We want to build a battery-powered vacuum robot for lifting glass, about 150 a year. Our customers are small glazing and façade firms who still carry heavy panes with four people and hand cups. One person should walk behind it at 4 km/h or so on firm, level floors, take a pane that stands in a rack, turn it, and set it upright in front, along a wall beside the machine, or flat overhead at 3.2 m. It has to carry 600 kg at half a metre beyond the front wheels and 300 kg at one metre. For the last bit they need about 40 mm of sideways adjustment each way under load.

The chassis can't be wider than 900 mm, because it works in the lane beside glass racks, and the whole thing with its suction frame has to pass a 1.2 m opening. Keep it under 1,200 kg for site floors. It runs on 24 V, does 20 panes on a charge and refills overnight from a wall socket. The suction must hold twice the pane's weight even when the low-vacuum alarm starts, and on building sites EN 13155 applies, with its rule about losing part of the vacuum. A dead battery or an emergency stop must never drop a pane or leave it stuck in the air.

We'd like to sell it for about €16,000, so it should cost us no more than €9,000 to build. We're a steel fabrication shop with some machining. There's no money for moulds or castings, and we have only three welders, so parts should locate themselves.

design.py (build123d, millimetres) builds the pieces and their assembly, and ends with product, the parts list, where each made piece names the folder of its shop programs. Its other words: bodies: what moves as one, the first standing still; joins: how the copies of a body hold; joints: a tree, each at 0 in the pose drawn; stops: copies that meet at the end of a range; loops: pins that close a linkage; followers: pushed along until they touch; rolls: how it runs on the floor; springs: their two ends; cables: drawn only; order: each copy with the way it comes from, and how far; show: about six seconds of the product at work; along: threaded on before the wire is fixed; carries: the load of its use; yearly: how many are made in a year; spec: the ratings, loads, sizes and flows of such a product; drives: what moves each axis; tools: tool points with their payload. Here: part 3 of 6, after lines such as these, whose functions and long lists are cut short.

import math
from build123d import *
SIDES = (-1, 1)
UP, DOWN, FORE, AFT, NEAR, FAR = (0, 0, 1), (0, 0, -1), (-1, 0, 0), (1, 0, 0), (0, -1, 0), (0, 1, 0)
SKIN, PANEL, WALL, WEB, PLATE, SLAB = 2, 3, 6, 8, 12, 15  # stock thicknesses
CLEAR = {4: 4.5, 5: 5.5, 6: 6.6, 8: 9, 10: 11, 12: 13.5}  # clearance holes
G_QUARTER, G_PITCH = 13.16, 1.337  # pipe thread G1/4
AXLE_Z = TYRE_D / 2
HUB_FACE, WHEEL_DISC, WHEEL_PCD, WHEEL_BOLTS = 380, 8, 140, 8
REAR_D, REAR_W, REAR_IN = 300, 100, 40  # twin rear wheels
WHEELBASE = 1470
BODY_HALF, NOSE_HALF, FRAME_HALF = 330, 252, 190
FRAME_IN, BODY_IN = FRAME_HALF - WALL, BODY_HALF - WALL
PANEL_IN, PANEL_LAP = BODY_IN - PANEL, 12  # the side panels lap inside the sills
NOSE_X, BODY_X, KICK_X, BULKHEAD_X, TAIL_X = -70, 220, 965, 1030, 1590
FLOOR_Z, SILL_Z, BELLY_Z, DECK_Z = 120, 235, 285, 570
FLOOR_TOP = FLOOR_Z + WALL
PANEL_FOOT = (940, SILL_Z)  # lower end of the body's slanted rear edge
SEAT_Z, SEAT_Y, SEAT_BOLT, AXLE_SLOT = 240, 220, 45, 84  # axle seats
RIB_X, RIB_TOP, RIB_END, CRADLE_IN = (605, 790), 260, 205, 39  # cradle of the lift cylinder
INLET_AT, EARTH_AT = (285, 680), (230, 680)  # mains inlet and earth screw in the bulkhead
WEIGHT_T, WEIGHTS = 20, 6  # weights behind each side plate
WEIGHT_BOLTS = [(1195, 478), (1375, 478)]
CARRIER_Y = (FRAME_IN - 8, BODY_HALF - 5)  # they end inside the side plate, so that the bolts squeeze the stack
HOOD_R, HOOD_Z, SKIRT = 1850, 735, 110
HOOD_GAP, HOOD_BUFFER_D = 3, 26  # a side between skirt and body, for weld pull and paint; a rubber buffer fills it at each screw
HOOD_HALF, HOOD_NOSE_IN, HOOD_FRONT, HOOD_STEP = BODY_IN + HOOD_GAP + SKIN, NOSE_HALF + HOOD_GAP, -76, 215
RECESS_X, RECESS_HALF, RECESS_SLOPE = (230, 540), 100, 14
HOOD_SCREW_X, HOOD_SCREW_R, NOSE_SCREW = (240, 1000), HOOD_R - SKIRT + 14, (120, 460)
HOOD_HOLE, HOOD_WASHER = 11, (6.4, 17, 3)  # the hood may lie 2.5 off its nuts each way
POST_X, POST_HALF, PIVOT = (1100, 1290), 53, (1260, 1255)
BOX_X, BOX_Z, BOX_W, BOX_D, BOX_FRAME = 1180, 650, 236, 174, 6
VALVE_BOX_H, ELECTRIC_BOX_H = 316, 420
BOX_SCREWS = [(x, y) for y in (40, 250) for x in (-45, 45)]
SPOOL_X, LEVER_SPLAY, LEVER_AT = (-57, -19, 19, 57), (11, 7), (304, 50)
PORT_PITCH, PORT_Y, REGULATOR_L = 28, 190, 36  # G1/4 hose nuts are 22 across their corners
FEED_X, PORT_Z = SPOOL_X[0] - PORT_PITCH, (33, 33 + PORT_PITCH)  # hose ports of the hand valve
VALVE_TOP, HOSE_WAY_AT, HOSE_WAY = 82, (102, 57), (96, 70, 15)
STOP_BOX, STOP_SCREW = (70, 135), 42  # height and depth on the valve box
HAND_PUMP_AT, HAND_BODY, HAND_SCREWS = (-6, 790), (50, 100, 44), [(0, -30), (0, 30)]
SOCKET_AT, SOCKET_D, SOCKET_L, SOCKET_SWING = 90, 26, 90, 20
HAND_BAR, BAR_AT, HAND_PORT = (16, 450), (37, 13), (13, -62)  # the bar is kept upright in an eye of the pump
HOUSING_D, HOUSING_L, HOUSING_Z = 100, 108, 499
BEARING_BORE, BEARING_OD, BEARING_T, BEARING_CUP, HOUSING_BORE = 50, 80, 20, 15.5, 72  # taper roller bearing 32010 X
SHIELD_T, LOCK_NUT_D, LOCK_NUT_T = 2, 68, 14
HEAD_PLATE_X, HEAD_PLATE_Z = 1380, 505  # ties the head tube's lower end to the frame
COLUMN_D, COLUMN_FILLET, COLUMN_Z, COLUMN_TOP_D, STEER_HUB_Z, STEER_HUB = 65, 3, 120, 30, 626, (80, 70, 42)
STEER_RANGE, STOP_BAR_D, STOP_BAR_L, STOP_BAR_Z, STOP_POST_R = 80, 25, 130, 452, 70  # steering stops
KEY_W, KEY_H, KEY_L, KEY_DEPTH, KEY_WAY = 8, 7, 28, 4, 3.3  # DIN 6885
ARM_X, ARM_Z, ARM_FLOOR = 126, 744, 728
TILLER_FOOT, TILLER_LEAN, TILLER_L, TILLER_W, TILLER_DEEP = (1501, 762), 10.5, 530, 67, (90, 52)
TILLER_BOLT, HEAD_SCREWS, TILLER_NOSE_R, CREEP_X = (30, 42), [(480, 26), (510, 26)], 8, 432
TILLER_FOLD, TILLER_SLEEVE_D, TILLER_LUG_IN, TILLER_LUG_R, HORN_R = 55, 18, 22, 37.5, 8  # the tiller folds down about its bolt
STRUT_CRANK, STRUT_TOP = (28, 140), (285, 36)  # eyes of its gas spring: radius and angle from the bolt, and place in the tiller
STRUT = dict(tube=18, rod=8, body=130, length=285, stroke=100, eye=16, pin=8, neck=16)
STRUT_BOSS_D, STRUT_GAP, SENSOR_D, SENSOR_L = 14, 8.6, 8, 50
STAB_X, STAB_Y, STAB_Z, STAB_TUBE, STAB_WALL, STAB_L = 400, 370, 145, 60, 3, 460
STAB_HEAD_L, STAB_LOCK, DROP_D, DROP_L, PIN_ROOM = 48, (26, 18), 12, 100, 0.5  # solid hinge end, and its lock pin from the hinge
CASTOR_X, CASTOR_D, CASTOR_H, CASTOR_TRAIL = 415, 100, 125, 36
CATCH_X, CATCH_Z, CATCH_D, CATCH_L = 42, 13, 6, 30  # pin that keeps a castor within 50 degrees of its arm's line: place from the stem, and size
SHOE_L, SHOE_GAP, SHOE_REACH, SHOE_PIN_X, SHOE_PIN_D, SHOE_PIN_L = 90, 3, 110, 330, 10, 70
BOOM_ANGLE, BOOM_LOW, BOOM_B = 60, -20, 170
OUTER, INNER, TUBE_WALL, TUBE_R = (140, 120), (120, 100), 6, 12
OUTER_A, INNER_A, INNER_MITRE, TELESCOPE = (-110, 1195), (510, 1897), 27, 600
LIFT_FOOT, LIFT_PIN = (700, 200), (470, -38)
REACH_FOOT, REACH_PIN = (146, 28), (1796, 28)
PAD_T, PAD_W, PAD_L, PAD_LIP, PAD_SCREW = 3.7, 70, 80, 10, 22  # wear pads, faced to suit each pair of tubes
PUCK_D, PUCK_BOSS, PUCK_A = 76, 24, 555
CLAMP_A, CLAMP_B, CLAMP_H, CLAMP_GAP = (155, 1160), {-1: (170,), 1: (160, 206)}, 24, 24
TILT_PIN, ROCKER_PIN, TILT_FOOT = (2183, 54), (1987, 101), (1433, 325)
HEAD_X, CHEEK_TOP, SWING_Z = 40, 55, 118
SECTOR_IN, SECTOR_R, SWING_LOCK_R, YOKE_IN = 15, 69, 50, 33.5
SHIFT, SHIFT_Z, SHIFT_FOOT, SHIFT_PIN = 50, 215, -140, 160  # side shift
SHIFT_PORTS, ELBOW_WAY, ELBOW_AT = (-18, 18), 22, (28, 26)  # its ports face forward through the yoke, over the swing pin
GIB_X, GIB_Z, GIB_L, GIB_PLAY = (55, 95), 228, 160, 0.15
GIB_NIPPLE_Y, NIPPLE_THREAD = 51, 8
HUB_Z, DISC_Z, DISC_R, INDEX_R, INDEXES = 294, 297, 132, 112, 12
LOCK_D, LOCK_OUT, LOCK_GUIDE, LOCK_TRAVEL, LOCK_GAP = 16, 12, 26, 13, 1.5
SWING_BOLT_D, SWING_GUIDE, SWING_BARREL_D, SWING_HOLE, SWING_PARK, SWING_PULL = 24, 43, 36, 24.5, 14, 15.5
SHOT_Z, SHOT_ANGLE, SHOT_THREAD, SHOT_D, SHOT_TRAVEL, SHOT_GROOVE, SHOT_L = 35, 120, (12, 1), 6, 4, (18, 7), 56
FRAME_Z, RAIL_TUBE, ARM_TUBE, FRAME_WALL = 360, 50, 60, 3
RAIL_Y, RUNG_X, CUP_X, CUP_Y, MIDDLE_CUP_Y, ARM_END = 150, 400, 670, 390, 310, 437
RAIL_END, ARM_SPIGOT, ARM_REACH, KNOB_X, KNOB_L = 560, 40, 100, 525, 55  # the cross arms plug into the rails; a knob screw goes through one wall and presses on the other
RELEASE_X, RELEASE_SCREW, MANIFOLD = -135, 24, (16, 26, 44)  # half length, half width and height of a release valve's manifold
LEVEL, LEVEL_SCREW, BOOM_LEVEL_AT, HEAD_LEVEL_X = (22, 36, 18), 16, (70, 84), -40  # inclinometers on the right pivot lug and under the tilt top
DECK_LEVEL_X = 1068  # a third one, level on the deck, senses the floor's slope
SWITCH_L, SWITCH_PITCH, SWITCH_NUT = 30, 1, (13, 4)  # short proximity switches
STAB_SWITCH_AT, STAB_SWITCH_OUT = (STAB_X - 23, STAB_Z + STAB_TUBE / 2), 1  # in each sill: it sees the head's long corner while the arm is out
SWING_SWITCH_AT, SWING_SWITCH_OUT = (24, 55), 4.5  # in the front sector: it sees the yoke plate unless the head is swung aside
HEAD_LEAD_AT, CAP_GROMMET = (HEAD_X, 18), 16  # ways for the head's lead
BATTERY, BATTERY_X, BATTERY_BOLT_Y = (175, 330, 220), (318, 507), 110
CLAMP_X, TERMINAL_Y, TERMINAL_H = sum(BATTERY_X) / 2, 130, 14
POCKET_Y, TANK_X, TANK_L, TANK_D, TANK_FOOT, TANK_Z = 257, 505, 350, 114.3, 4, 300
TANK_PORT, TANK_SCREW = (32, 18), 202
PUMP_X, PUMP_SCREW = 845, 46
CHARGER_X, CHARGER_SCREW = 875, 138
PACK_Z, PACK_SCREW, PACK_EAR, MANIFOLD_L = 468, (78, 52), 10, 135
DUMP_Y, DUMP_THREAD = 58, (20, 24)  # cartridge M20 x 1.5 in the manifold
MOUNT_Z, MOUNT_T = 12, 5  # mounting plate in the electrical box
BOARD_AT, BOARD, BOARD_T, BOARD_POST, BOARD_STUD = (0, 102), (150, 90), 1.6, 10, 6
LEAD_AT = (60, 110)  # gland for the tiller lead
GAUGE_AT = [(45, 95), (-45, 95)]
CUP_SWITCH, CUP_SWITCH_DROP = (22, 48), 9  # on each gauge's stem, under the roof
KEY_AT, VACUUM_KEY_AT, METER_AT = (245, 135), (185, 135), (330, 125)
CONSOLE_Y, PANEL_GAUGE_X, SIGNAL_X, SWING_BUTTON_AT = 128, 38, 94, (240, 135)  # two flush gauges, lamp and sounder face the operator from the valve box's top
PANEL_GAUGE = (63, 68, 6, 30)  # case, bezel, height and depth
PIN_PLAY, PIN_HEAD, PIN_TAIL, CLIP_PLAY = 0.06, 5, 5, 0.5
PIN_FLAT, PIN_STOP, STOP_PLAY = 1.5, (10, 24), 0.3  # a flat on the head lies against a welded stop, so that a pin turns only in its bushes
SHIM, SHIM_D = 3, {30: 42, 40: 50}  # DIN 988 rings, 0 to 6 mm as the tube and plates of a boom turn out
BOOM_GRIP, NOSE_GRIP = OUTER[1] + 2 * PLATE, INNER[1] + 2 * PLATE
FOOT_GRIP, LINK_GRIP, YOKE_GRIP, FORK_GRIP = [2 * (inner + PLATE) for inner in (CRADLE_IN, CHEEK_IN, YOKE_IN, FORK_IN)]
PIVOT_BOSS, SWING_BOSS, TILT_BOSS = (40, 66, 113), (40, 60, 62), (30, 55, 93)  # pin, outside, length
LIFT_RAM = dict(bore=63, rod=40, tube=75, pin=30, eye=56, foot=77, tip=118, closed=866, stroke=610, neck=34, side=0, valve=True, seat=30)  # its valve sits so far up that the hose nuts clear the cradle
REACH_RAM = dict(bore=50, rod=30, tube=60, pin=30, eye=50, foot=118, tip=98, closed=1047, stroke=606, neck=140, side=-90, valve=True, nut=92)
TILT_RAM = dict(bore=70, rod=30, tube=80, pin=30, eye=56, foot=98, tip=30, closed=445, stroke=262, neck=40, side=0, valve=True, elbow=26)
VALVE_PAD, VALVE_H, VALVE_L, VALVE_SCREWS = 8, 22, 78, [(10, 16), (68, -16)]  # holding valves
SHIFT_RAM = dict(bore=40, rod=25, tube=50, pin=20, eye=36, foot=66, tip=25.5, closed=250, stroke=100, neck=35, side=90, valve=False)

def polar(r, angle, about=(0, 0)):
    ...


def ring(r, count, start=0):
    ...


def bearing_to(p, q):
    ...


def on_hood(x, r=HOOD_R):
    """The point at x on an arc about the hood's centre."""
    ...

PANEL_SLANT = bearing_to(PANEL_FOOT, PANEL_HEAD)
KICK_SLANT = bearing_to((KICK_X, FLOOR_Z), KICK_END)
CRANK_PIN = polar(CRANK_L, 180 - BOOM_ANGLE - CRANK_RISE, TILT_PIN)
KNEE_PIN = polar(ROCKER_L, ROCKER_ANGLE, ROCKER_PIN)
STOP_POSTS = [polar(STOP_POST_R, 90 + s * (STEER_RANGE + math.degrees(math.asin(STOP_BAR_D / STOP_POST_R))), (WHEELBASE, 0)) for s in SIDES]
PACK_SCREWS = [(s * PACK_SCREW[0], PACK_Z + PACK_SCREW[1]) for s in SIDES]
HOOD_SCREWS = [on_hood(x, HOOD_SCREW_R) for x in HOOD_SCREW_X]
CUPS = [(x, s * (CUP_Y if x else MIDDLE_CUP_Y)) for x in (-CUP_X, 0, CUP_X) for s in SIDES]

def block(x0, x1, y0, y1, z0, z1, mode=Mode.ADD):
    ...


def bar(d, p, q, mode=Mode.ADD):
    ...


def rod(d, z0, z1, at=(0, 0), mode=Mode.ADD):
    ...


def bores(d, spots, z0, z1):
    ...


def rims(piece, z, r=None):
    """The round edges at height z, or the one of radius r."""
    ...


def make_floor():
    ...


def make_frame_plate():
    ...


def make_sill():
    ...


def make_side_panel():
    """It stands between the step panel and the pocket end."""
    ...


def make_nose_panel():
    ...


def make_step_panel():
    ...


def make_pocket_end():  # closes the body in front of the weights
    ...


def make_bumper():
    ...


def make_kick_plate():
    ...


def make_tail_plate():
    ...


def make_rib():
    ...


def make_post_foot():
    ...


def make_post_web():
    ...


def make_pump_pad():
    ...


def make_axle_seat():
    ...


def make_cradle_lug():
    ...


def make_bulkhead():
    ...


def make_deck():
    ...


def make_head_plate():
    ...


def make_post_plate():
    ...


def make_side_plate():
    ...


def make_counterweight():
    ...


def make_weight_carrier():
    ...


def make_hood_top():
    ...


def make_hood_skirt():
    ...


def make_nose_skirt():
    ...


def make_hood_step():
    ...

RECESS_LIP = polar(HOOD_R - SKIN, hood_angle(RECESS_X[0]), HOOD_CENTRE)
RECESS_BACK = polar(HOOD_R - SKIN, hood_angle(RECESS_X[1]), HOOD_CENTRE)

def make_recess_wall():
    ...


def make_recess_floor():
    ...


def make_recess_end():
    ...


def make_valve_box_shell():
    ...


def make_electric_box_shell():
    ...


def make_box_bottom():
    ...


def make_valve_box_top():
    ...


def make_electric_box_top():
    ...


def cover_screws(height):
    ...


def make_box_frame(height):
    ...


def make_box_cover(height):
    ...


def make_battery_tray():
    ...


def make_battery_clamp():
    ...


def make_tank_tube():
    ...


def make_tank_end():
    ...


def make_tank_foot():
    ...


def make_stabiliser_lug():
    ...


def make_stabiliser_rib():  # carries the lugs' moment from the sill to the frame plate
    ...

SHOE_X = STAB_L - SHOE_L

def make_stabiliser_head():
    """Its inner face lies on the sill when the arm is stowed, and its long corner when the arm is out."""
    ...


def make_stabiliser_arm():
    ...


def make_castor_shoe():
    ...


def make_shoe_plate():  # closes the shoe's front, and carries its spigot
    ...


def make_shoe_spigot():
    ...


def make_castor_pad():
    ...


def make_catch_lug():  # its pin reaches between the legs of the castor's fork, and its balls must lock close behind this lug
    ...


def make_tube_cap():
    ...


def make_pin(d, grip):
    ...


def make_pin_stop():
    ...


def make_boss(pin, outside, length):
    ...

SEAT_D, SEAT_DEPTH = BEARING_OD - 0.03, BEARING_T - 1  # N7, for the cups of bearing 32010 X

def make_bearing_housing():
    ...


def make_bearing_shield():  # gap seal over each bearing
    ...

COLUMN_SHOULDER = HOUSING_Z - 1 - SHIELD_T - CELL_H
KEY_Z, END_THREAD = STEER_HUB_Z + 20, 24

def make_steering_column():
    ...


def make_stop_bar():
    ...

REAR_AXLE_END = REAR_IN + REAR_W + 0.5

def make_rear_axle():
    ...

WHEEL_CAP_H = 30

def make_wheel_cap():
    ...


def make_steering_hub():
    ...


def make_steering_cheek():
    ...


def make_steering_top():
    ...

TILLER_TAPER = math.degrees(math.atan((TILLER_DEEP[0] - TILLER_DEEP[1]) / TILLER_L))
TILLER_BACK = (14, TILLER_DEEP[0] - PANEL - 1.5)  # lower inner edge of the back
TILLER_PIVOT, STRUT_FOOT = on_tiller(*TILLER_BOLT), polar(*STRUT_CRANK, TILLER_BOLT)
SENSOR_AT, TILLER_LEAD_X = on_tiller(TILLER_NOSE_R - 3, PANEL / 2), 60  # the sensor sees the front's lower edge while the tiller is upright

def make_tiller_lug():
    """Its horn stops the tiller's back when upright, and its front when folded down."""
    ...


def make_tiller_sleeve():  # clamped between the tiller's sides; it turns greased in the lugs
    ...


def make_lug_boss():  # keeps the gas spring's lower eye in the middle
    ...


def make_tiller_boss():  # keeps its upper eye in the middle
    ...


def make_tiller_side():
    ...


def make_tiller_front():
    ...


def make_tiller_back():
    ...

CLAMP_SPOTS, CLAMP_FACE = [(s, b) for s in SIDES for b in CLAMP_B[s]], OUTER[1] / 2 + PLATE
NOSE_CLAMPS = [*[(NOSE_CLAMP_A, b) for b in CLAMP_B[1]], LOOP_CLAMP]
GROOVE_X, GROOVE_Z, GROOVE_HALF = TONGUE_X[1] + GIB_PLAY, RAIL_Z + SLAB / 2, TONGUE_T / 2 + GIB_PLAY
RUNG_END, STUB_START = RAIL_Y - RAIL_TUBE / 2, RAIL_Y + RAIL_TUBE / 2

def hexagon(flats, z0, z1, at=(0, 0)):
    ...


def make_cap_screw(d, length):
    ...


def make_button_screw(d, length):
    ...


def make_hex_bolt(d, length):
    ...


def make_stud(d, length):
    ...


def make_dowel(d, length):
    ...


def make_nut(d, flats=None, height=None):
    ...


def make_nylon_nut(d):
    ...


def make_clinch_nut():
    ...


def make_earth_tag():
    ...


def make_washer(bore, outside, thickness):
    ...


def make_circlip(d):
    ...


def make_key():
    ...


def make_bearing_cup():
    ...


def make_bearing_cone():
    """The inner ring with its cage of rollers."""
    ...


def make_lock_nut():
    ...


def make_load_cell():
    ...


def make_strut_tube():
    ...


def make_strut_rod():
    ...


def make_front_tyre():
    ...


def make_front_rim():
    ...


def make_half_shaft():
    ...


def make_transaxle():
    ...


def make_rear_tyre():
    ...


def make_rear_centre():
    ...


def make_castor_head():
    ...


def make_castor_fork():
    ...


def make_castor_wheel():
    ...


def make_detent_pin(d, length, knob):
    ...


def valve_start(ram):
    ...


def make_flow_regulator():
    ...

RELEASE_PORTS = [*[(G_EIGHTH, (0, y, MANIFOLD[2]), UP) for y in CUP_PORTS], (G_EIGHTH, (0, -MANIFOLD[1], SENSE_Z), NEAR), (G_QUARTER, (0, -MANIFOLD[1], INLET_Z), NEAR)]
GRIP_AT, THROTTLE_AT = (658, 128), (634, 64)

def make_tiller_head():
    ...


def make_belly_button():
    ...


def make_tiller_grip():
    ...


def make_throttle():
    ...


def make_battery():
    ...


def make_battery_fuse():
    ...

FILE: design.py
def make_power_pack():  # x = 0 is the mounting face
    with BuildPart() as pack:
        block(-175, -5, -98, 98, -250, -32)  # tank
        fillet(pack.edges(), 16)
        block(-MANIFOLD_L, 0, -92, 92, -32, 32)  # manifold with gear pump, relief valve, check valve and return filter
        bar(DUMP_THREAD[0], (-MANIFOLD_L, DUMP_Y, 0), (DUMP_THREAD[1] + 2 - MANIFOLD_L, DUMP_Y, 0), Mode.SUBTRACT)
        rod(114, 32, 205, (-72, 0))  # motor
        rod(44, 100, 170, (-72, 76))  # start relay
        rod(36, -32, -6, (-155, -70))  # filler
        block(-PACK_EAR, 0, -92, 92, 32, PACK_SCREW[1] + 16)
        for s in SIDES:
            bar(CLEAR[10], (0, s * PACK_SCREW[0], PACK_SCREW[1]), (-PACK_EAR, s * PACK_SCREW[0], PACK_SCREW[1]), Mode.SUBTRACT)
    return pack.part


def make_hand_pump():
    (width, length, height), (x, z), d = HAND_BODY, BAR_AT, HAND_BAR[0]
    with BuildPart() as pump:
        block(-width / 2, width / 2, -length / 2, SOCKET_AT + 20, 0, height)
        block(-width, width, SOCKET_AT - 26, SOCKET_AT + 20, (height - SOCKET_D) / 2 - 0.2, (height + SOCKET_D) / 2 + 0.2, Mode.SUBTRACT)  # the socket works the plunger in here
        rod(10, 0, height, (0, SOCKET_AT))
        for s in SIDES:
            bar(18, (s * HAND_PORT[0], HAND_PORT[1], height / 2), (s * HAND_PORT[0], -length / 2, height / 2))
        block(0, x + 0.75 * d, -length / 2, 20 - length / 2, 0, 2 * z)
        bar(d + 0.5, (x, -length, z), (x, 0, z), Mode.SUBTRACT)
        bores(CLEAR[8], HAND_SCREWS, 0, height)
    return pump.part


def make_pump_socket():
    with BuildPart() as lever:
        rod(32, -SOCKET_D / 2, SOCKET_D / 2)
        bar(SOCKET_D - 1, (0, 0, 0), (-SOCKET_L, 0, 0))
        bar(HAND_BAR[0] + 0.5, (-25, 0, 0), (-SOCKET_L, 0, 0), Mode.SUBTRACT)
        bores(10.1, [(0, 0)], -SOCKET_D, SOCKET_D)
    return lever.part


def make_dump_valve():
    with BuildPart() as valve:
        rod(DUMP_THREAD[0], -DUMP_THREAD[1], 0)
        hexagon(27, 0, 8)
        rod(36, 8, 48)  # coil
    return valve.part


def make_hand_valve():  # in the box's coordinates
    with BuildPart() as valve:
        block(-96, 96, 205, 285, SKIN, VALVE_TOP)
        for x in SPOOL_X:
            block(x - 15, x + 15, 285, LEVER_AT[0] + 8, LEVER_AT[1] - 15, LEVER_AT[1] + 15)  # lever caps
            block(x - 6.2, x + 6.2, LEVER_AT[0] - 12, LEVER_AT[0] + 8, LEVER_AT[1] - 15, LEVER_AT[1] + 15, Mode.SUBTRACT)
            bar(6, (x - 15, *LEVER_AT), (x + 15, *LEVER_AT))
        for x in (FEED_X, *SPOOL_X):
            for z in PORT_Z:
                bar(18, (x, PORT_Y, z), (x, 205, z))
        for x in SPOOL_X[1:3]:  # for the flow regulators of side shift and tilt
            bar(G_QUARTER, (x, PORT_Y, PORT_Z[0]), (x, PORT_Y + WEB + 2, PORT_Z[0]), Mode.SUBTRACT)
        bores(CLEAR[8], BOX_SCREWS[2:], 0, VALVE_TOP)
    return valve.part


def make_valve_lever(splay):
    with BuildPart() as lever:
        bar(18, (-6, 0, 0), (6, 0, 0))
        bar(9, (0, 0, 0), (0, 22, 0))
        with Locations((0, 22, 0)):
            Sphere(5)
        bar(9, (0, 22, 0), (*polar(50, 90 - splay, (0, 22)), 0))
        bar(20, (*polar(45, 90 - splay, (0, 22)), 0), (*polar(92, 90 - splay, (0, 22)), 0))
        bar(6.1, (-7, 0, 0), (7, 0, 0), Mode.SUBTRACT)
    return lever.part


def make_vacuum_pump():
    with BuildPart() as pump:
        block(-40, 40, -PUMP_SCREW - 10, PUMP_SCREW + 10, 0, 4)
        block(-62, 0, -32, 32, 4, 84)  # crankcase
        rod(70, 84, 108, (-31, 0))  # diaphragm head
        for x, y in ring(38, 4, 45):
            rod(11, 76, 111, (x - 31, y))
        bar(62, (0, 0, 44), (66, 0, 44))  # motor
        rod(10, 108, 124, (-31, 0))
        bores(CLEAR[6], [(0, s * PUMP_SCREW) for s in SIDES], 0, 4)
    return pump.part


def make_fitting(body_d, body_l, spout):
    """A unit on a G1/4 stub, with its hose tail or lead toward +y."""
    with BuildPart() as unit:
        rod(G_QUARTER, -WEB, 0)
        hexagon(19, 0, 8)
        rod(body_d, 8, 8 + body_l)
        bar(10, (0, 0, body_l - 2), (0, body_d / 2 + spout, body_l - 2))
        bores(5, [(0, 0)], -WEB, 8)
    return unit.part


def make_line_filter():
    with BuildPart() as strainer:
        add(make_fitting(26, 44, 14))
        bar(24, (0, 0, 30), (0, -48, 30))  # bowl
    return strainer.part


def make_tank_plug():
    with BuildPart() as plug:
        rod(G_QUARTER, -WEB, 0)
        hexagon(19, 0, 8)
    return plug.part


def make_cup_switch():
    d, length = CUP_SWITCH
    with BuildPart() as switch:
        hexagon(19, 0, 14)
        rod(d, 14, length)
        bores(G_QUARTER, [(0, 0)], 0, 13)
    return switch.part


def make_flanged_unit(length, width, height, screw, d):
    """A case with a fixing ear at each end."""
    with BuildPart() as unit:
        block(-length / 2, length / 2, -width / 2, width / 2, 0, height)
        fillet(unit.edges().filter_by(Axis.Z), 5)
        block(-screw - 8, screw + 8, -14, 14, 0, 4)
        bores(CLEAR[d], [(s * screw, 0) for s in SIDES], 0, 4)
    return unit.part


def make_charger():
    with BuildPart() as charger:
        add(make_flanged_unit(250, 140, 56, CHARGER_SCREW, 6))
        with Locations((0, 0, 60)), GridLocations(1, 16, 1, 8):
            Box(230, 4, 8)  # cooling fins
    return charger.part


def make_studded_unit(length, width, height, screw, studs):  # controller, contactor and fuse block
    with BuildPart() as unit:
        add(make_flanged_unit(length, width, height, screw, 5))
        for at in studs:
            rod(12, height, height + 12, at)
    return unit.part


def make_stop_case():
    with BuildPart() as case:
        add(make_flanged_unit(68, 68, 62, STOP_SCREW, 4))
        bores(22.1, [(0, 0)], 40, 62)
    return case.part


def make_stop_button():
    with BuildPart() as button:
        rod(22, 45, 88)
        rod(44, 88, 108)
        fillet(rims(button, 108), 9)
    return button.part


def make_panel_unit(thread, front, out, behind):
    """A round unit for a panel hole: bezel in front, thread and contacts behind."""
    with BuildPart() as unit:
        rod(front, 0, out)
        fillet(rims(unit, out), 2)
        rod(thread, -behind, 0)
    return unit.part


def make_key_switch():
    with BuildPart() as switch:
        add(make_panel_unit(22, 29, 12, 40))
        block(-11, 11, -1.2, 1.2, 12, 38)
    return switch.part


def make_gland():
    with BuildPart() as gland:
        add(make_panel_unit(22, 27, 20, 10))
        bores(11, [(0, 0)], -10, 20)
    return gland.part


def make_edge_guard(length, width, r, thickness):
    """A rubber U-strip round an opening in a plate."""
    with BuildPart() as guard:
        for grow, z0, z1, mode in ((2, -3, 0, Mode.ADD), (0, 0, thickness, Mode.ADD), (2, thickness, thickness + 3, Mode.ADD), (-3, -3, thickness + 3, Mode.SUBTRACT)):
            with BuildSketch(Plane.XY.offset(z0)) as opening:
                if 2 * r == width:
                    SlotOverall(length + 2 * grow, width + 2 * grow)
                else:
                    RectangleRounded(length + 2 * grow, width + 2 * grow, r + grow)
            extrude(opening.sketch, z1 - z0, mode=mode)
    return guard.part


def make_cap_grommet():
    with BuildPart() as grommet:
        rod(CAP_GROMMET, 0, PANEL)
        for z in (-2, PANEL):
            rod(CAP_GROMMET + 5, z, z + 2)
        bores(7, [(0, 0)], -2, PANEL + 2)
    return grommet.part


def make_panel_gauge():
    with BuildPart() as gauge:
        add(make_panel_unit(*PANEL_GAUGE))
        bores(56, [(0, 0)], PANEL_GAUGE[2] - 2, PANEL_GAUGE[2])  # dial
    return gauge.part


GAUGE_Z = 172


def make_vacuum_gauge():
    """A 63 mm gauge on its stand pipe, with a cock."""
    with BuildPart() as gauge:
        bar(63, (0, -14, GAUGE_Z), (0, 14, GAUGE_Z))
        fillet(gauge.edges().filter_by(GeomType.CIRCLE), 3)
        bar(54, (0, 12, GAUGE_Z), (0, 14, GAUGE_Z), Mode.SUBTRACT)
        rod(G_QUARTER, -20, GAUGE_Z - 25)
        hexagon(19, 0, 8)
        hexagon(22, 92, 122)
        bar(9, (0, 0, 107), (26, 0, 107))
    return gauge.part


# Places
def facing(origin, way, x_dir=None):
    return Location(Plane(origin=origin, z_dir=way, x_dir=x_dir))


def upright(y):
    return facing((0, y, 0), NEAR, AFT)


def pair(y, thickness):
    """Two plates along the machine, their inner faces y from the middle."""
    return [upright(-y), upright(y + thickness)]


def twins(z, thickness):
    return [Pos(0, 0, -z - thickness), Pos(0, 0, z)]


def across(x, y=0, z=0):
    return facing((x, y, z), AFT, FAR)


def leaning(x, z, angle, y=0):
    return Pos(x, y, z) * Rot(0, -angle, 0)


def ends(half):
    return [facing((0, 0, s * half), (0, 0, s), AFT) for s in SIDES]


def between(p, q):
    return Pos(*p) * Rot(0, 0, bearing_to(p, q))


def within(frame, places):
    return [frame * place for place in places]


def copies(piece, places):
    return [place * piece for place in places]


def at(frame, x=0, y=0, z=0):
    return [round(v, 3) for v in (frame * Pos(x, y, z)).position]


def way(frame, x=0, y=0, z=0):
    return [round(v, 6) for v in (frame * Pos(x, y, z)).position - frame.position]


def stabiliser(side, z, thickness=0):
    return Pos(STAB_X, side * STAB_Y, z + thickness * (side > 0)) * Rot(90 + 90 * side, 0, 0)


def valve_seat(ram):
    return Rot(ram["side"], 0, 0) * Pos(valve_start(ram), ram["tube"] / 2 + VALVE_PAD)


def bearing_seats(frame):
    return within(frame * Pos(0, 0, HOUSING_L / 2), ends(HOUSING_L / 2 - SEAT_DEPTH))


BOOM = Pos(PIVOT[0], 0, PIVOT[1]) * Rot(0, BOOM_ANGLE, 0) * facing((0, 0, 0), FAR, FORE)
TUBE = BOOM * Pos(0, BOOM_B)
BOOM_CAP, NOSE_CAP = TUBE * across(OUTER_A[0] - PANEL), TUBE * Pos(INNER_A[1], 0) * Rot(0, 0, INNER_MITRE) * across(0)
LIFT_TOP = at(BOOM, *LIFT_PIN)[::2]
LIFT = facing((LIFT_FOOT[0], 0, LIFT_FOOT[1]), FAR, (LIFT_TOP[0] - LIFT_FOOT[0], 0, LIFT_TOP[1] - LIFT_FOOT[1]))
REACH, TILT = BOOM * between(REACH_FOOT, REACH_PIN), BOOM * between(TILT_FOOT, KNEE_PIN)
ROCKER, LINK = BOOM * between(ROCKER_PIN, KNEE_PIN), BOOM * between(CRANK_PIN, KNEE_PIN)
LIFT_OUT = math.dist(LIFT_FOOT, LIFT_TOP) - LIFT_RAM["closed"]
REACH_OUT = math.dist(REACH_FOOT, REACH_PIN) - REACH_RAM["closed"]
TILT_OUT = math.dist(TILT_FOOT, KNEE_PIN) - TILT_RAM["closed"]
BRACKET = Pos((BOOM * Pos(*TILT_PIN)).position)
HEAD = BRACKET * Pos(HEAD_X, 0, 0)
SWING = HEAD * across(0, 0, SWING_Z)
SHIFTER = HEAD * facing((0, SHIFT_FOOT, SHIFT_Z), FORE, FAR)
SWING_LOCK = HEAD * facing((SECTOR_IN + PLATE + LOCK_GAP, 0, SWING_Z + SWING_LOCK_R), AFT, DOWN)
SHOT = SWING_LOCK * Rot(0, 0, SHOT_ANGLE) * across(SWING_BARREL_D / 2, 0, SHOT_Z)
LEVELS = [BOOM * Pos(*BOOM_LEVEL_AT, BOOM_GRIP / 2), BRACKET * facing((HEAD_LEVEL_X, 0, CHEEK_TOP), DOWN, FAR), Pos(DECK_LEVEL_X, 0, DECK_Z + PLATE)]
SWITCHES = [facing((STAB_SWITCH_AT[0], s * (BODY_HALF + STAB_SWITCH_OUT), STAB_SWITCH_AT[1]), (0, s, 0)) for s in SIDES]
SWITCHES += [SWING * facing((*SWING_SWITCH_AT, -SECTOR_IN - PLATE - SWING_SWITCH_OUT), DOWN)]
SWITCH_NUTS = [*[switch * facing((0, 0, -STAB_SWITCH_OUT - WALL), DOWN) for switch in SWITCHES[:2]], SWITCHES[2] * Pos(0, 0, -SWING_SWITCH_OUT)]
TURN_LOCK = HEAD * facing((-INDEX_R, 0, DISC_Z - LOCK_GAP), DOWN)
ELBOWS = [HEAD * facing((-SHIFT_RAM["tube"] / 2 - VALVE_PAD, y, SHIFT_Z), FORE, DOWN) for y in SHIFT_PORTS]
GIBS = [HEAD, HEAD * Rot(0, 0, 180)]
FRAME = HEAD * Pos(0, 0, FRAME_Z)
KNOBS = [FRAME * facing((e * KNOB_X, s * RAIL_Y, 0), DOWN) for e in SIDES for s in SIDES]
STEMS = [HEAD * Pos(x, y) * Rot(0, 0, 0 if x < 0 else 180) for x, y in CUPS]
RELEASES = [FRAME * facing((RELEASE_X, s * (STUB_START + WEB), 0), (0, s, 0), (-s, 0, 0)) for s in SIDES]
FLOW_VALVES = [[valve * facing(mouth, out, (s, 0, 0)) for _, mouth, out in RELEASE_PORTS[:-1]] for valve, s in zip(RELEASES, SIDES)]  # three cups, then the sense tube
INLET_CHECKS = [valve * facing(*RELEASE_PORTS[-1][1:], FORE) for valve in RELEASES]
HOUSINGS = [Pos(WHEELBASE, 0, HOUSING_Z), HEAD * Pos(0, 0, HUB_Z)]
STEER = Pos(WHEELBASE, 0, 0)
TILLER = leaning(*TILLER_FOOT, 90 - TILLER_LEAN) * Rot(180, 0, 0)
TILLER_FLAT = TILLER * upright(0)  # x along the tiller, y to the rear, z across
STRUT_PLACE = TILLER_FLAT * between(STRUT_TOP, STRUT_FOOT)
STRUT_IN = STRUT["length"] - math.dist(STRUT_TOP, STRUT_FOOT)
CREEP_PLACE = TILLER * facing((CREEP_X, 0, 0), DOWN, AFT)

LOAD_CELL = STEER * Pos(0, 0, COLUMN_SHOULDER)
WHEELS = [facing((0, 0, AXLE_Z), (0, s, 0), AFT) for s in SIDES]
REAR_WHEELS = [facing((WHEELBASE, s * REAR_IN, REAR_D / 2), (0, s, 0), AFT) for s in SIDES]
CASTORS = [Pos(STAB_X + CASTOR_X, s * STAB_Y, STAB_Z - PLATE) * Rot(0, 0, 180) for s in SIDES]
CASTOR_AXLES = [place * facing((CASTOR_TRAIL, 0, CASTOR_D / 2 - CASTOR_H), FAR) for place in CASTORS]
CATCH_PINS = [place * facing((-CATCH_X, 0, -CATCH_Z), FORE) for place in CASTORS]
STAB_TOP = STAB_Z + (STAB_TUBE + YOKE_GRIP) / 2
ARMS = [stabiliser(s, STAB_Z + STAB_TUBE / 2) for s in SIDES]
DROP_PINS = [Pos(STAB_X + STAB_LOCK[0], s * (STAB_Y + STAB_LOCK[1]), STAB_TOP) for s in SIDES]
SHOE_PINS = [Pos(STAB_X + SHOE_PIN_X, s * STAB_Y, STAB_Z + STAB_TUBE) for s in SIDES]
HOOD_SEATS = [facing((x, s * (NOSE_HALF if x < BODY_X else BODY_IN), z), (0, s, 0)) for s in SIDES for x, z in (NOSE_SCREW, *HOOD_SCREWS)]
VALVE_BOX = Pos(BOX_X, 0, BOX_Z) * upright(-POST_HALF)
ELECTRIC_BOX = Pos(BOX_X, 0, BOX_Z) * Rot(0, 0, 180) * upright(-POST_HALF)
BOXES = [(VALVE_BOX, VALVE_BOX_H), (ELECTRIC_BOX, ELECTRIC_BOX_H)]
PANEL_FACE = ELECTRIC_BOX * Pos(0, 0, MOUNT_Z + MOUNT_T)
BOARD_PLACE = PANEL_FACE * Pos(*BOARD_AT, BOARD_POST)
BOX_ROOF = ELECTRIC_BOX * facing((0, ELECTRIC_BOX_H + SKIN, 0), FAR, FORE)
CUP_SWITCHES = [BOX_ROOF * facing((*p, -CUP_SWITCH_DROP), DOWN, AFT) for p in GAUGE_AT]
DUMP_VALVE = facing((BULKHEAD_X - MANIFOLD_L, DUMP_Y, PACK_Z), FORE, FAR)
BATTERY_FUSE = Pos(BATTERY_X[1], TERMINAL_Y, FLOOR_TOP + BATTERY[2] + TERMINAL_H)
STOP_STATION = VALVE_BOX * across(BOX_W / 2, *STOP_BOX)
CONSOLE = VALVE_BOX * facing((0, VALVE_BOX_H + SKIN, 0), FAR, FORE)
PANEL_GAUGES, (SOUNDER, LAMP) = [[CONSOLE * Pos(s * x, CONSOLE_Y) for s in SIDES] for x in (PANEL_GAUGE_X, SIGNAL_X)]
SWING_BUTTON = VALVE_BOX * facing((-BOX_W / 2, *SWING_BUTTON_AT), FORE, FAR)
HAND_PUMP = across(POST_X[1] - 10 + PLATE, *HAND_PUMP_AT)
PUMP_SOCKET = HAND_PUMP * Pos(0, SOCKET_AT, HAND_BODY[2] / 2)
KEY_PLACE, VACUUM_KEY_PLACE, METER_PLACE, LEAD_PLACE = [ELECTRIC_BOX * facing((-BOX_W / 2, *spot), FORE, FAR) for spot in (KEY_AT, VACUUM_KEY_AT, METER_AT, LEAD_AT)]
LEVERS = [VALVE_BOX * Pos(x, *LEVER_AT) for x in SPOOL_X]
REGULATORS = [VALVE_BOX * facing((x, PORT_Y, PORT_Z[0]), NEAR, AFT) for x in SPOOL_X[1:3]]
TANKS = [Pos(TANK_X, s * POCKET_Y, TANK_Z) for s in SIDES]
PUMPS = [Pos(PUMP_X, s * POCKET_Y, FLOOR_TOP) for s in SIDES]
MOUTHS = [TUBE * Pos(OUTER_A[1], 0, 0) * Rot(90 * k, 0, 0) * Pos(0, INNER[k % 2] / 2 + 4 - PAD_T) for k in range(4)]
PUCKS = [TUBE * Pos(PUCK_A, 0, 0) * Rot(90 * k, 0, 0) * facing((0, INNER[k % 2] / 2, 0), FAR) for k in range(4)]
CLAMPS = [BOOM * facing((a, b, s * CLAMP_FACE), (0, 0, s), AFT) for a in CLAMP_A for s, b in CLAMP_SPOTS]
CLAMPS += [BOOM * Pos(*spot, NOSE_GRIP / 2) for spot in NOSE_CLAMPS]
RAMS = {"Lift": (LIFT, LIFT_RAM), "Telescope": (REACH, REACH_RAM), "Tilt": (TILT, TILT_RAM)}
HOLDING_VALVES = [place * valve_seat(ram) for place, ram in RAMS.values()]
INLET = across(BULKHEAD_X + WALL, *INLET_AT)
PANEL_UNITS = [*[(place, SKIN) for place in (KEY_PLACE, VACUUM_KEY_PLACE, LEAD_PLACE, LAMP)], (INLET, WALL), (CREEP_PLACE, PANEL), (SOUNDER, SKIN), (SWING_BUTTON, SKIN)]
EARTH = facing((BULKHEAD_X, *EARTH_AT), FORE, DOWN)
POST_BOSS = facing((PIVOT[0], 0, PIVOT[1]), FAR, FORE)
BOSSES_30 = [BRACKET * facing((0, 0, 0), FAR, FORE), ROCKER * Rot(0, 0, 180)]
NIPPLES = [place * facing((boss[1] / 2, 0, 0), AFT) for place, boss in zip((POST_BOSS, *BOSSES_30), (PIVOT_BOSS, TILT_BOSS, TILT_BOSS))]
NIPPLES += [gib * across(GIB_X[1], s * GIB_NIPPLE_Y, GROOVE_Z) for gib in GIBS for s in SIDES]


def tank_ports(end, side):
    return [tank * facing((end * (TANK_L / 2 + WEB), side * TANK_PORT[0], TANK_PORT[1]), (end, 0, 0), (0, end, 0)) for tank in TANKS]


def pinned(frame, grip):
    """A pin's head on the frame's -z side."""
    return frame * facing((0, 0, -grip / 2), DOWN, AFT)


PINS = {  # name: diameter, grip, places; a head's flat faces along x
    "Boom pin": (40, BOOM_GRIP, [BOOM]),
    "Lug pin": (30, BOOM_GRIP, [BOOM * Pos(*LIFT_PIN), BOOM * Pos(*REACH_FOOT)]),
    "Nose pin": (30, NOSE_GRIP, [BOOM * Pos(*p) for p in (REACH_PIN, TILT_PIN, ROCKER_PIN, TILT_FOOT)]),
    "Link pin": (30, LINK_GRIP, [BOOM * between(CRANK_PIN, TILT_PIN), BOOM * between(KNEE_PIN, ROCKER_PIN)]),
    "Foot pin": (30, FOOT_GRIP, [LIFT]),
    "Swing pin": (40, YOKE_GRIP, [SWING]),
    "Hinge pin": (20, YOKE_GRIP, [*[facing((STAB_X, s * STAB_Y, STAB_Z + STAB_TUBE / 2), DOWN, (0, s, 0)) for s in SIDES], SHIFTER]),
    "Fork pin": (20, FORK_GRIP, [SHIFTER * Pos(SHIFT_PIN - SHIFT_FOOT, 0)]),
}
SHIMMED = ("Boom pin", "Lug pin", "Nose pin")  # their grip is raw tube and plate


def pin_length(name):
    return PINS[name][1] + SHIM * (name in SHIMMED)


def pin_heads(size, names=PINS):
    """Name and head place of each pin of this diameter."""
    return [(name, pinned(place, PINS[name][1])) for name in names if PINS[name][0] == size for place in PINS[name][2]]


def pins(name):
    d = PINS[name][0]
    return copies(make_pin(d, pin_length(name)), [head for _, head in pin_heads(d, [name])])


def circlips(size):
    return copies(make_circlip(size), [head * facing((0, 0, -pin_length(name) - CLIP_PLAY - 0.05), DOWN) for name, head in pin_heads(size)])


def shims(size):
    return copies(make_washer(size + 0.1, SHIM_D[size], SHIM), [head * Pos(0, 0, -pin_length(name)) for name, head in pin_heads(size, SHIMMED)])


def pin_stops(*names):
    return copies(make_pin_stop(), [head * Pos(PINS[name][0] / 2 + PIN_FLAT + STOP_PLAY, 0) for name in names for _, head in pin_heads(PINS[name][0], [name])])


if __name__ == "__main__":
    assembly = Compound(children=[
        Pos(0, 0, FLOOR_Z) * make_floor(),  # Floor-1
        *copies(make_frame_plate(), pair(FRAME_IN, WALL)),  # Frame plate
        *copies(make_sill(), pair(BODY_IN, WALL)),  # Sill
        *copies(make_side_panel(), pair(PANEL_IN, PANEL)),  # Side panel
        *copies(make_nose_panel(), pair(NOSE_HALF - PANEL, PANEL)),  # Nose panel
        *copies(make_step_panel(), [leaning(BODY_X + PANEL, FLOOR_TOP, 90, s * POCKET_Y) for s in SIDES]),  # Step panel
        *copies(make_pocket_end(), [leaning(*polar((FLOOR_TOP - SILL_Z) / math.sin(math.radians(PANEL_SLANT)), PANEL_SLANT, PANEL_FOOT), PANEL_SLANT, s * POCKET_Y) for s in SIDES]),  # Pocket end
        leaning(NOSE_X, FLOOR_TOP, 90) * make_bumper(),  # Front plate-1
        leaning(*polar(8, KICK_SLANT, (KICK_X, FLOOR_Z)), KICK_SLANT) * make_kick_plate(),  # Kick plate-1
        leaning(TAIL_X, 345, 90) * make_tail_plate(),  # Tail plate-1
        *copies(make_rib(), [leaning(x + PLATE, FLOOR_TOP, 90) for x in RIB_X]),  # Cradle rib
        *copies(make_cradle_lug(), pair(CRADLE_IN, PLATE)),  # Cradle lug
        *copies(make_axle_seat(), [Pos(0, s * SEAT_Y, SEAT_Z) * Rot(0, 0, 90 - 90 * s) for s in SIDES]),  # Axle seat
        across(BULKHEAD_X) * make_bulkhead(),  # Bulkhead-1
        Pos(0, 0, DECK_Z) * make_deck(),  # Deck-1
        Pos(BULKHEAD_X + WALL, 0, BELLY_Z - PLATE) * make_post_foot(),  # Post foot-1
        *copies(make_post_plate(), pair(POST_HALF - PLATE, PLATE)),  # Post plate
        *copies(make_post_web(), [leaning(x, BELLY_Z, 90) for x in (POST_X[0] + 10 + WALL, POST_X[1] - 10)]),  # Post web
        POST_BOSS * make_boss(*PIVOT_BOSS),  # Pivot boss-1
        HOUSINGS[0] * make_bearing_housing(),  # Head tube-1
        Pos(0, 0, HEAD_PLATE_Z) * make_head_plate(),  # Head plate-1
        *copies(make_stop_bar(), [*[Pos(*p, DECK_Z - STOP_BAR_L) for p in STOP_POSTS], STEER * facing((0, -28, STOP_BAR_Z), FAR)]),  # Stop bar
        *copies(make_stabiliser_lug(), [stabiliser(s, z, SLAB) for s in SIDES for z in (STAB_TOP - YOKE_GRIP, STAB_TOP - SLAB)]),  # Stabiliser lug
        *copies(make_stabiliser_rib(), [Pos(STAB_X, 0, 0) * Rot(0, 0, 90 - 90 * s) * across(-WEB / 2) for s in SIDES]),  # Stabiliser rib
        LOAD_CELL * make_load_cell(),  # Overload switch-1
        *copies(make_weight_carrier(), [facing((x, s * CARRIER_Y[0], z), (0, s, 0)) for s in SIDES for x, z in WEIGHT_BOLTS]),  # Weight carrier
        *copies(make_counterweight(), [place for k in range(WEIGHTS) for place in pair(FRAME_HALF + k * WEIGHT_T, WEIGHT_T)]),  # Counterweight
        *copies(make_side_plate(), pair(BODY_HALF - WEIGHT_T, WEIGHT_T)),  # Side plate
        *copies(make_washer(22, 60, 4), [facing((x, s * BODY_HALF, z), (0, s, 0)) for s in SIDES for x, z in WEIGHT_BOLTS]),  # Weight washer
        *copies(make_cap_screw(20, 40), [facing((x, s * (BODY_HALF + 4), z), (0, s, 0)) for s in SIDES for x, z in WEIGHT_BOLTS]),  # Weight bolt
        Location() * make_hood_top(),  # Hood top-1
        *copies(make_hood_skirt(), pair(HOOD_HALF - SKIN, SKIN)),  # Hood skirt
        *copies(make_nose_skirt(), pair(HOOD_NOSE_IN, SKIN)),  # Nose skirt
        *copies(make_hood_step(), [leaning(*on_hood(HOOD_STEP + SKIN, HOOD_R - SKIRT), 90, s * (HOOD_HALF + HOOD_NOSE_IN) / 2) for s in SIDES]),  # Hood step
        *copies(make_recess_wall(), pair(RECESS_HALF, SKIN)),  # Recess wall
        leaning(*RECESS_LIP, RECESS_SLOPE) * Pos(0, 0, -SKIN) * make_recess_floor(),  # Recess floor-1
        leaning(RECESS_BACK[0] + SKIN, RECESS_BACK[1] - 48, 90) * make_recess_end(),  # Recess end-1
        *copies(make_washer(CLEAR[6], HOOD_BUFFER_D, HOOD_GAP), HOOD_SEATS),  # Hood buffer
        *copies(make_washer(*HOOD_WASHER), [seat * Pos(0, 0, HOOD_GAP + SKIN) for seat in HOOD_SEATS]),  # Hood washer
        *copies(make_button_screw(6, 16), [seat * Pos(0, 0, HOOD_GAP + SKIN + HOOD_WASHER[2]) for seat in HOOD_SEATS]),  # Hood screw
        *copies(make_clinch_nut(), [seat * facing((0, 0, -PANEL), DOWN) for seat in HOOD_SEATS]),  # Hood nut
        Pos(0, 0, AXLE_Z) * make_transaxle(),  # Transaxle-1
        *copies(make_half_shaft(), WHEELS),  # Half shaft
        *copies(make_hex_bolt(12, 35), [Pos(e * SEAT_BOLT, s * SEAT_Y, SEAT_Z + PLATE) for s in SIDES for e in SIDES]),  # Axle bolt
        *copies(make_front_tyre(), WHEELS),  # Front tyre
        *copies(make_front_rim(), WHEELS),  # Front rim
        *copies(make_hex_bolt(10, 25), [wheel * Pos(*p, HUB_FACE + WHEEL_DISC) for wheel in WHEELS for p in ring(WHEEL_PCD / 2, WHEEL_BOLTS)]),  # Wheel bolt
        *copies(make_bearing_cup(), [seat for housing in HOUSINGS for seat in bearing_seats(housing)]),  # Bearing cup
        *copies(make_bearing_cone(), [seat for housing in HOUSINGS for seat in bearing_seats(housing)]),  # Bearing cone
        *copies(make_bearing_shield(), [seat * Pos(0, 0, BEARING_T) for housing in HOUSINGS for seat in bearing_seats(housing)]),  # Bearing shield
        *copies(make_lock_nut(), [housing * Pos(0, 0, HOUSING_L + 1 + SHIELD_T) for housing in HOUSINGS]),  # Lock nut
        STEER * make_steering_column(),  # Steering column-1
        facing((WHEELBASE, 0, REAR_D / 2), FAR) * make_rear_axle(),  # Rear axle-1
        *copies(make_rear_tyre(), REAR_WHEELS),  # Rear tyre
        *copies(make_rear_centre(), REAR_WHEELS),  # Rear wheel centre
        *copies(make_wheel_cap(), [wheel * Pos(0, 0, REAR_AXLE_END - REAR_IN) for wheel in REAR_WHEELS]),  # Wheel cap
        *copies(make_button_screw(10, 45), [wheel * Pos(0, 0, REAR_AXLE_END - REAR_IN + WHEEL_CAP_H) for wheel in REAR_WHEELS]),  # Cap screw
        STEER * facing((COLUMN_TOP_D / 2 - KEY_DEPTH, 0, KEY_Z), AFT, UP) * make_key(),  # Key-1
        STEER * Pos(0, 0, STEER_HUB_Z) * make_steering_hub(),  # Steering hub-1
        *copies(make_steering_cheek(), within(STEER, pair(STEER_HUB[1] / 2, WEB))),  # Steering cheek
        STEER * Pos(0, 0, ARM_FLOOR - WEB) * make_steering_top(),  # Steering top-1
        *copies(make_tiller_lug(), within(STEER, pair(TILLER_LUG_IN, WEB))),  # Tiller lug
        *copies(make_lug_boss(), within(TILLER_FLAT * Pos(*STRUT_FOOT), ends(STRUT_GAP / 2))),  # Lug boss
        TILLER_FLAT * Pos(*STRUT_FOOT, -TILLER_LUG_IN - WEB) * make_dowel(STRUT["pin"], 2 * (TILLER_LUG_IN + WEB)),  # Strut pin-1
        STEER * Pos(SENSOR_AT[0], 0, SENSOR_AT[1]) * make_stud(SENSOR_D, SENSOR_L),  # Tiller switch-1
        *copies(make_stud(SENSOR_D, SWITCH_L), SWITCHES),  # Position switch
        *copies(make_nut(SENSOR_D, *SWITCH_NUT), [STEER * Pos(SENSOR_AT[0], 0, ARM_FLOOR), *SWITCH_NUTS]),  # Switch nut
        TILLER * facing((TILLER_BOLT[0], PANEL - TILLER_W / 2, TILLER_BOLT[1]), FAR) * make_tiller_sleeve(),  # Tiller sleeve-1
        STRUT_PLACE * make_strut_tube(),  # Strut tube-1
        STRUT_PLACE * Pos(-STRUT_IN, 0) * make_strut_rod(),  # Strut rod-1
        *copies(make_tiller_boss(), within(TILLER_FLAT * Pos(*STRUT_TOP), ends(STRUT_GAP / 2))),  # Tiller boss
        TILLER * facing((STRUT_TOP[0], TILLER_W / 2, STRUT_TOP[1]), FAR) * make_button_screw(8, 80),  # Strut screw-1
        TILLER * facing((STRUT_TOP[0], -TILLER_W / 2, STRUT_TOP[1]), NEAR) * make_nylon_nut(8),  # Strut nut-1
        STEER * Pos(0, 0, STEER_HUB_Z + STEER_HUB[2]) * make_washer(13.5, 44, 4),  # Hub washer-1
        STEER * Pos(0, 0, STEER_HUB_Z + STEER_HUB[2] + 4) * make_hex_bolt(12, 25),  # Hub bolt-1
        TILLER * make_tiller_front(),  # Tiller front-1
        *copies(make_tiller_side(), within(TILLER, pair(TILLER_W / 2 - PANEL, PANEL))),  # Tiller side
        TILLER * Pos(TILLER_BACK[0], 0, TILLER_BACK[1]) * Rot(0, TILLER_TAPER, 0) * make_tiller_back(),  # Tiller back-1
        TILLER * facing((TILLER_BOLT[0], TILLER_W / 2, TILLER_BOLT[1]), FAR) * make_hex_bolt(10, 80),  # Tiller bolt-1
        TILLER * facing((TILLER_BOLT[0], -TILLER_W / 2, TILLER_BOLT[1]), NEAR) * make_nylon_nut(10),  # Tiller nut-1
        TILLER * make_tiller_head(),  # Tiller head-1
        TILLER * make_belly_button(),  # Belly button-1
        CREEP_PLACE * make_panel_unit(22, 29, 8, 22),  # Creep button-1
        *copies(make_tiller_grip(), [TILLER * facing((GRIP_AT[0], s * 52, GRIP_AT[1]), (0, s, 0)) for s in SIDES]),  # Tiller grip
        *copies(make_throttle(), [TILLER * facing((THROTTLE_AT[0], s * 52, THROTTLE_AT[1]), (0, s, 0), AFT) for s in SIDES]),  # Throttle wing
        *copies(make_button_screw(6, 16), [TILLER * facing((x, s * TILLER_W / 2, z), (0, s, 0)) for s in SIDES for x, z in HEAD_SCREWS]),  # Tiller screw
        *copies(make_stabiliser_head(), ARMS),  # Stabiliser head
        *copies(make_stabiliser_arm(), ARMS),  # Stabiliser arm
        *copies(make_castor_shoe(), ARMS),  # Castor shoe
        *copies(make_shoe_plate(), [arm * across(SHOE_X) for arm in ARMS]),  # Shoe plate
        *copies(make_shoe_spigot(), ARMS),  # Shoe spigot
        *copies(make_castor_pad(), CASTORS),  # Castor pad
        *copies(make_catch_lug(), [place * across(-CATCH_X) for place in CASTORS]),  # Catch lug
        *copies(make_tube_cap(), [across(STAB_X + STAB_L, s * STAB_Y, STAB_Z + STAB_TUBE / 2) for s in SIDES]),  # Tube cap
        *copies(make_castor_head(), CASTORS),  # Castor head
        *copies(make_castor_fork(), CASTORS),  # Castor fork
        *copies(make_castor_wheel(), CASTOR_AXLES),  # Castor wheel
        *copies(make_detent_pin(DROP_D, DROP_L, 22), DROP_PINS),  # Drop pin
        *copies(make_detent_pin(SHOE_PIN_D, SHOE_PIN_L, 8), SHOE_PINS),  # Shoe pin
        *copies(make_detent_pin(CATCH_D, CATCH_L, 8), CATCH_PINS),  # Castor pin
        *copies(make_battery(), [Pos(x, 0, FLOOR_TOP) for x in BATTERY_X]),  # Battery
        Pos(0, 0, FLOOR_TOP) * make_battery_tray(),  # Battery tray-1
        Pos(CLAMP_X, 0, FLOOR_TOP + BATTERY[2]) * make_battery_clamp(),  # Battery clamp-1
        *copies(make_stud(8, 256), [Pos(CLAMP_X, s * BATTERY_BOLT_Y, FLOOR_Z + 244) for s in SIDES]),  # Battery rod
        *copies(make_nylon_nut(8), [facing((CLAMP_X, s * BATTERY_BOLT_Y, z), side) for z, side in ((FLOOR_TOP + BATTERY[2] + WALL, UP), (FLOOR_Z, DOWN)) for s in SIDES]),  # Battery nut
        BATTERY_FUSE * make_battery_fuse(),  # Battery fuse-1
        BATTERY_FUSE * Pos(0, 0, 3) * make_hex_bolt(8, 12),  # Terminal bolt-1
        Pos(CHARGER_X, 0, FLOOR_TOP) * Rot(0, 0, 90) * make_charger(),  # Charger-1
        Pos(BULKHEAD_X, 0, PACK_Z) * make_power_pack(),  # Power pack-1
        DUMP_VALVE * make_dump_valve(),  # Dump valve-1
        HAND_PUMP * Pos(0, 0, -PLATE) * make_pump_pad(),  # Pump pad-1
        HAND_PUMP * make_hand_pump(),  # Hand pump-1
        PUMP_SOCKET * make_pump_socket(),  # Pump socket-1
        Pos(*at(HAND_PUMP, BAR_AT[0], 0, BAR_AT[1])[:2], DECK_Z + PLATE) * make_dowel(*HAND_BAR),  # Pump bar-1
        *copies(make_cap_screw(8, 55), [HAND_PUMP * Pos(*p, HAND_BODY[2]) for p in HAND_SCREWS]),  # Pump screw
        *copies(make_cap_screw(10, 25), [facing((BULKHEAD_X - PACK_EAR, *p), FORE) for p in PACK_SCREWS]),  # Pack screw
        *copies(make_nut(10), [across(BULKHEAD_X + WALL, *p) for p in PACK_SCREWS]),  # Pack nut
        EARTH * make_earth_tag(),  # Earth tag-1
        EARTH * Pos(0, 0, 1) * make_cap_screw(6, 8),  # Earth screw-1
        INLET * make_panel_unit(22, 30, 14, 26),  # Mains inlet-1
        *copies(make_tank_tube(), TANKS),  # Tank tube
        *copies(make_tank_end(), [tank * across(x) for tank in TANKS for x in (-TANK_L / 2 - WEB, TANK_L / 2)]),  # Tank end
        *copies(make_tank_foot(), [tank * Pos(0, 0, FLOOR_TOP - TANK_Z) * Rot(0, 0, turn) for tank in TANKS for turn in (180, 0)]),  # Tank foot
        *copies(make_line_filter(), tank_ports(-1, -1)),  # Line filter
        *copies(make_tank_plug(), tank_ports(-1, 1)),  # Tank plug
        *copies(make_fitting(22, 36, 14), tank_ports(1, -1) + INLET_CHECKS),  # Check valve
        *copies(make_fitting(32, 56, 6), tank_ports(1, 1)),  # Vacuum switch
        *copies(make_vacuum_pump(), PUMPS),  # Vacuum pump
        *copies(make_cap_screw(6, 10), [*[pump * Pos(0, s * PUMP_SCREW, 4) for pump in PUMPS for s in SIDES], *[Pos(CHARGER_X, s * CHARGER_SCREW, FLOOR_TOP + 4) for s in SIDES]]),  # Floor screw
        *copies(make_cap_screw(6, 10), [Pos(TANK_X + e * TANK_SCREW, s * POCKET_Y, FLOOR_TOP + TANK_FOOT) for s in SIDES for e in SIDES]),  # Tank screw
        VALVE_BOX * make_valve_box_shell(),  # Valve box shell-1
        ELECTRIC_BOX * make_electric_box_shell(),  # Electric box shell-1
        *copies(make_box_bottom(), [box * facing((0, -SKIN, 0), FAR, FORE) for box, _ in BOXES]),  # Box bottom
        CONSOLE * Pos(0, 0, -SKIN) * make_valve_box_top(),  # Valve box top-1
        BOX_ROOF * Pos(0, 0, -SKIN) * make_electric_box_top(),  # Electric box top-1
        VALVE_BOX * Pos(0, 0, BOX_D) * make_box_frame(VALVE_BOX_H),  # Valve box frame-1
        ELECTRIC_BOX * Pos(0, 0, BOX_D) * make_box_frame(ELECTRIC_BOX_H),  # Electric box frame-1
        VALVE_BOX * Pos(0, 0, BOX_D + BOX_FRAME) * make_box_cover(VALVE_BOX_H),  # Valve box cover-1
        ELECTRIC_BOX * Pos(0, 0, BOX_D + BOX_FRAME) * make_box_cover(ELECTRIC_BOX_H),  # Electric box cover-1
        *copies(make_button_screw(6, 10), [box * Pos(*p, BOX_D + BOX_FRAME + SKIN) for box, height in BOXES for p in cover_screws(height)]),  # Cover screw
        *copies(make_cap_screw(8, 12), [box * Pos(*p, SKIN) for box, spots in ((VALVE_BOX, BOX_SCREWS[:2]), (ELECTRIC_BOX, BOX_SCREWS)) for p in spots]),  # Box screw
        VALVE_BOX * make_hand_valve(),  # Hand valve-1
        *copies(make_flow_regulator(), REGULATORS),  # Flow regulator
        *copies(make_valve_lever(LEVER_SPLAY[0]), [LEVERS[0] * Rot(0, 180, 0), LEVERS[3]]),  # Outer lever
        *copies(make_valve_lever(LEVER_SPLAY[1]), [LEVERS[1] * Rot(0, 180, 0), LEVERS[2]]),  # Inner lever
        *copies(make_cap_screw(8, 90), [VALVE_BOX * Pos(*p, VALVE_TOP) for p in BOX_SCREWS[2:]]),  # Valve screw
        STOP_STATION * make_stop_case(),  # Stop case-1
        STOP_STATION * make_stop_button(),  # Stop button-1

        *copies(make_cap_screw(4, 12), [STOP_STATION * Pos(s * STOP_SCREW, 0, 4) for s in SIDES]),  # Stop screw
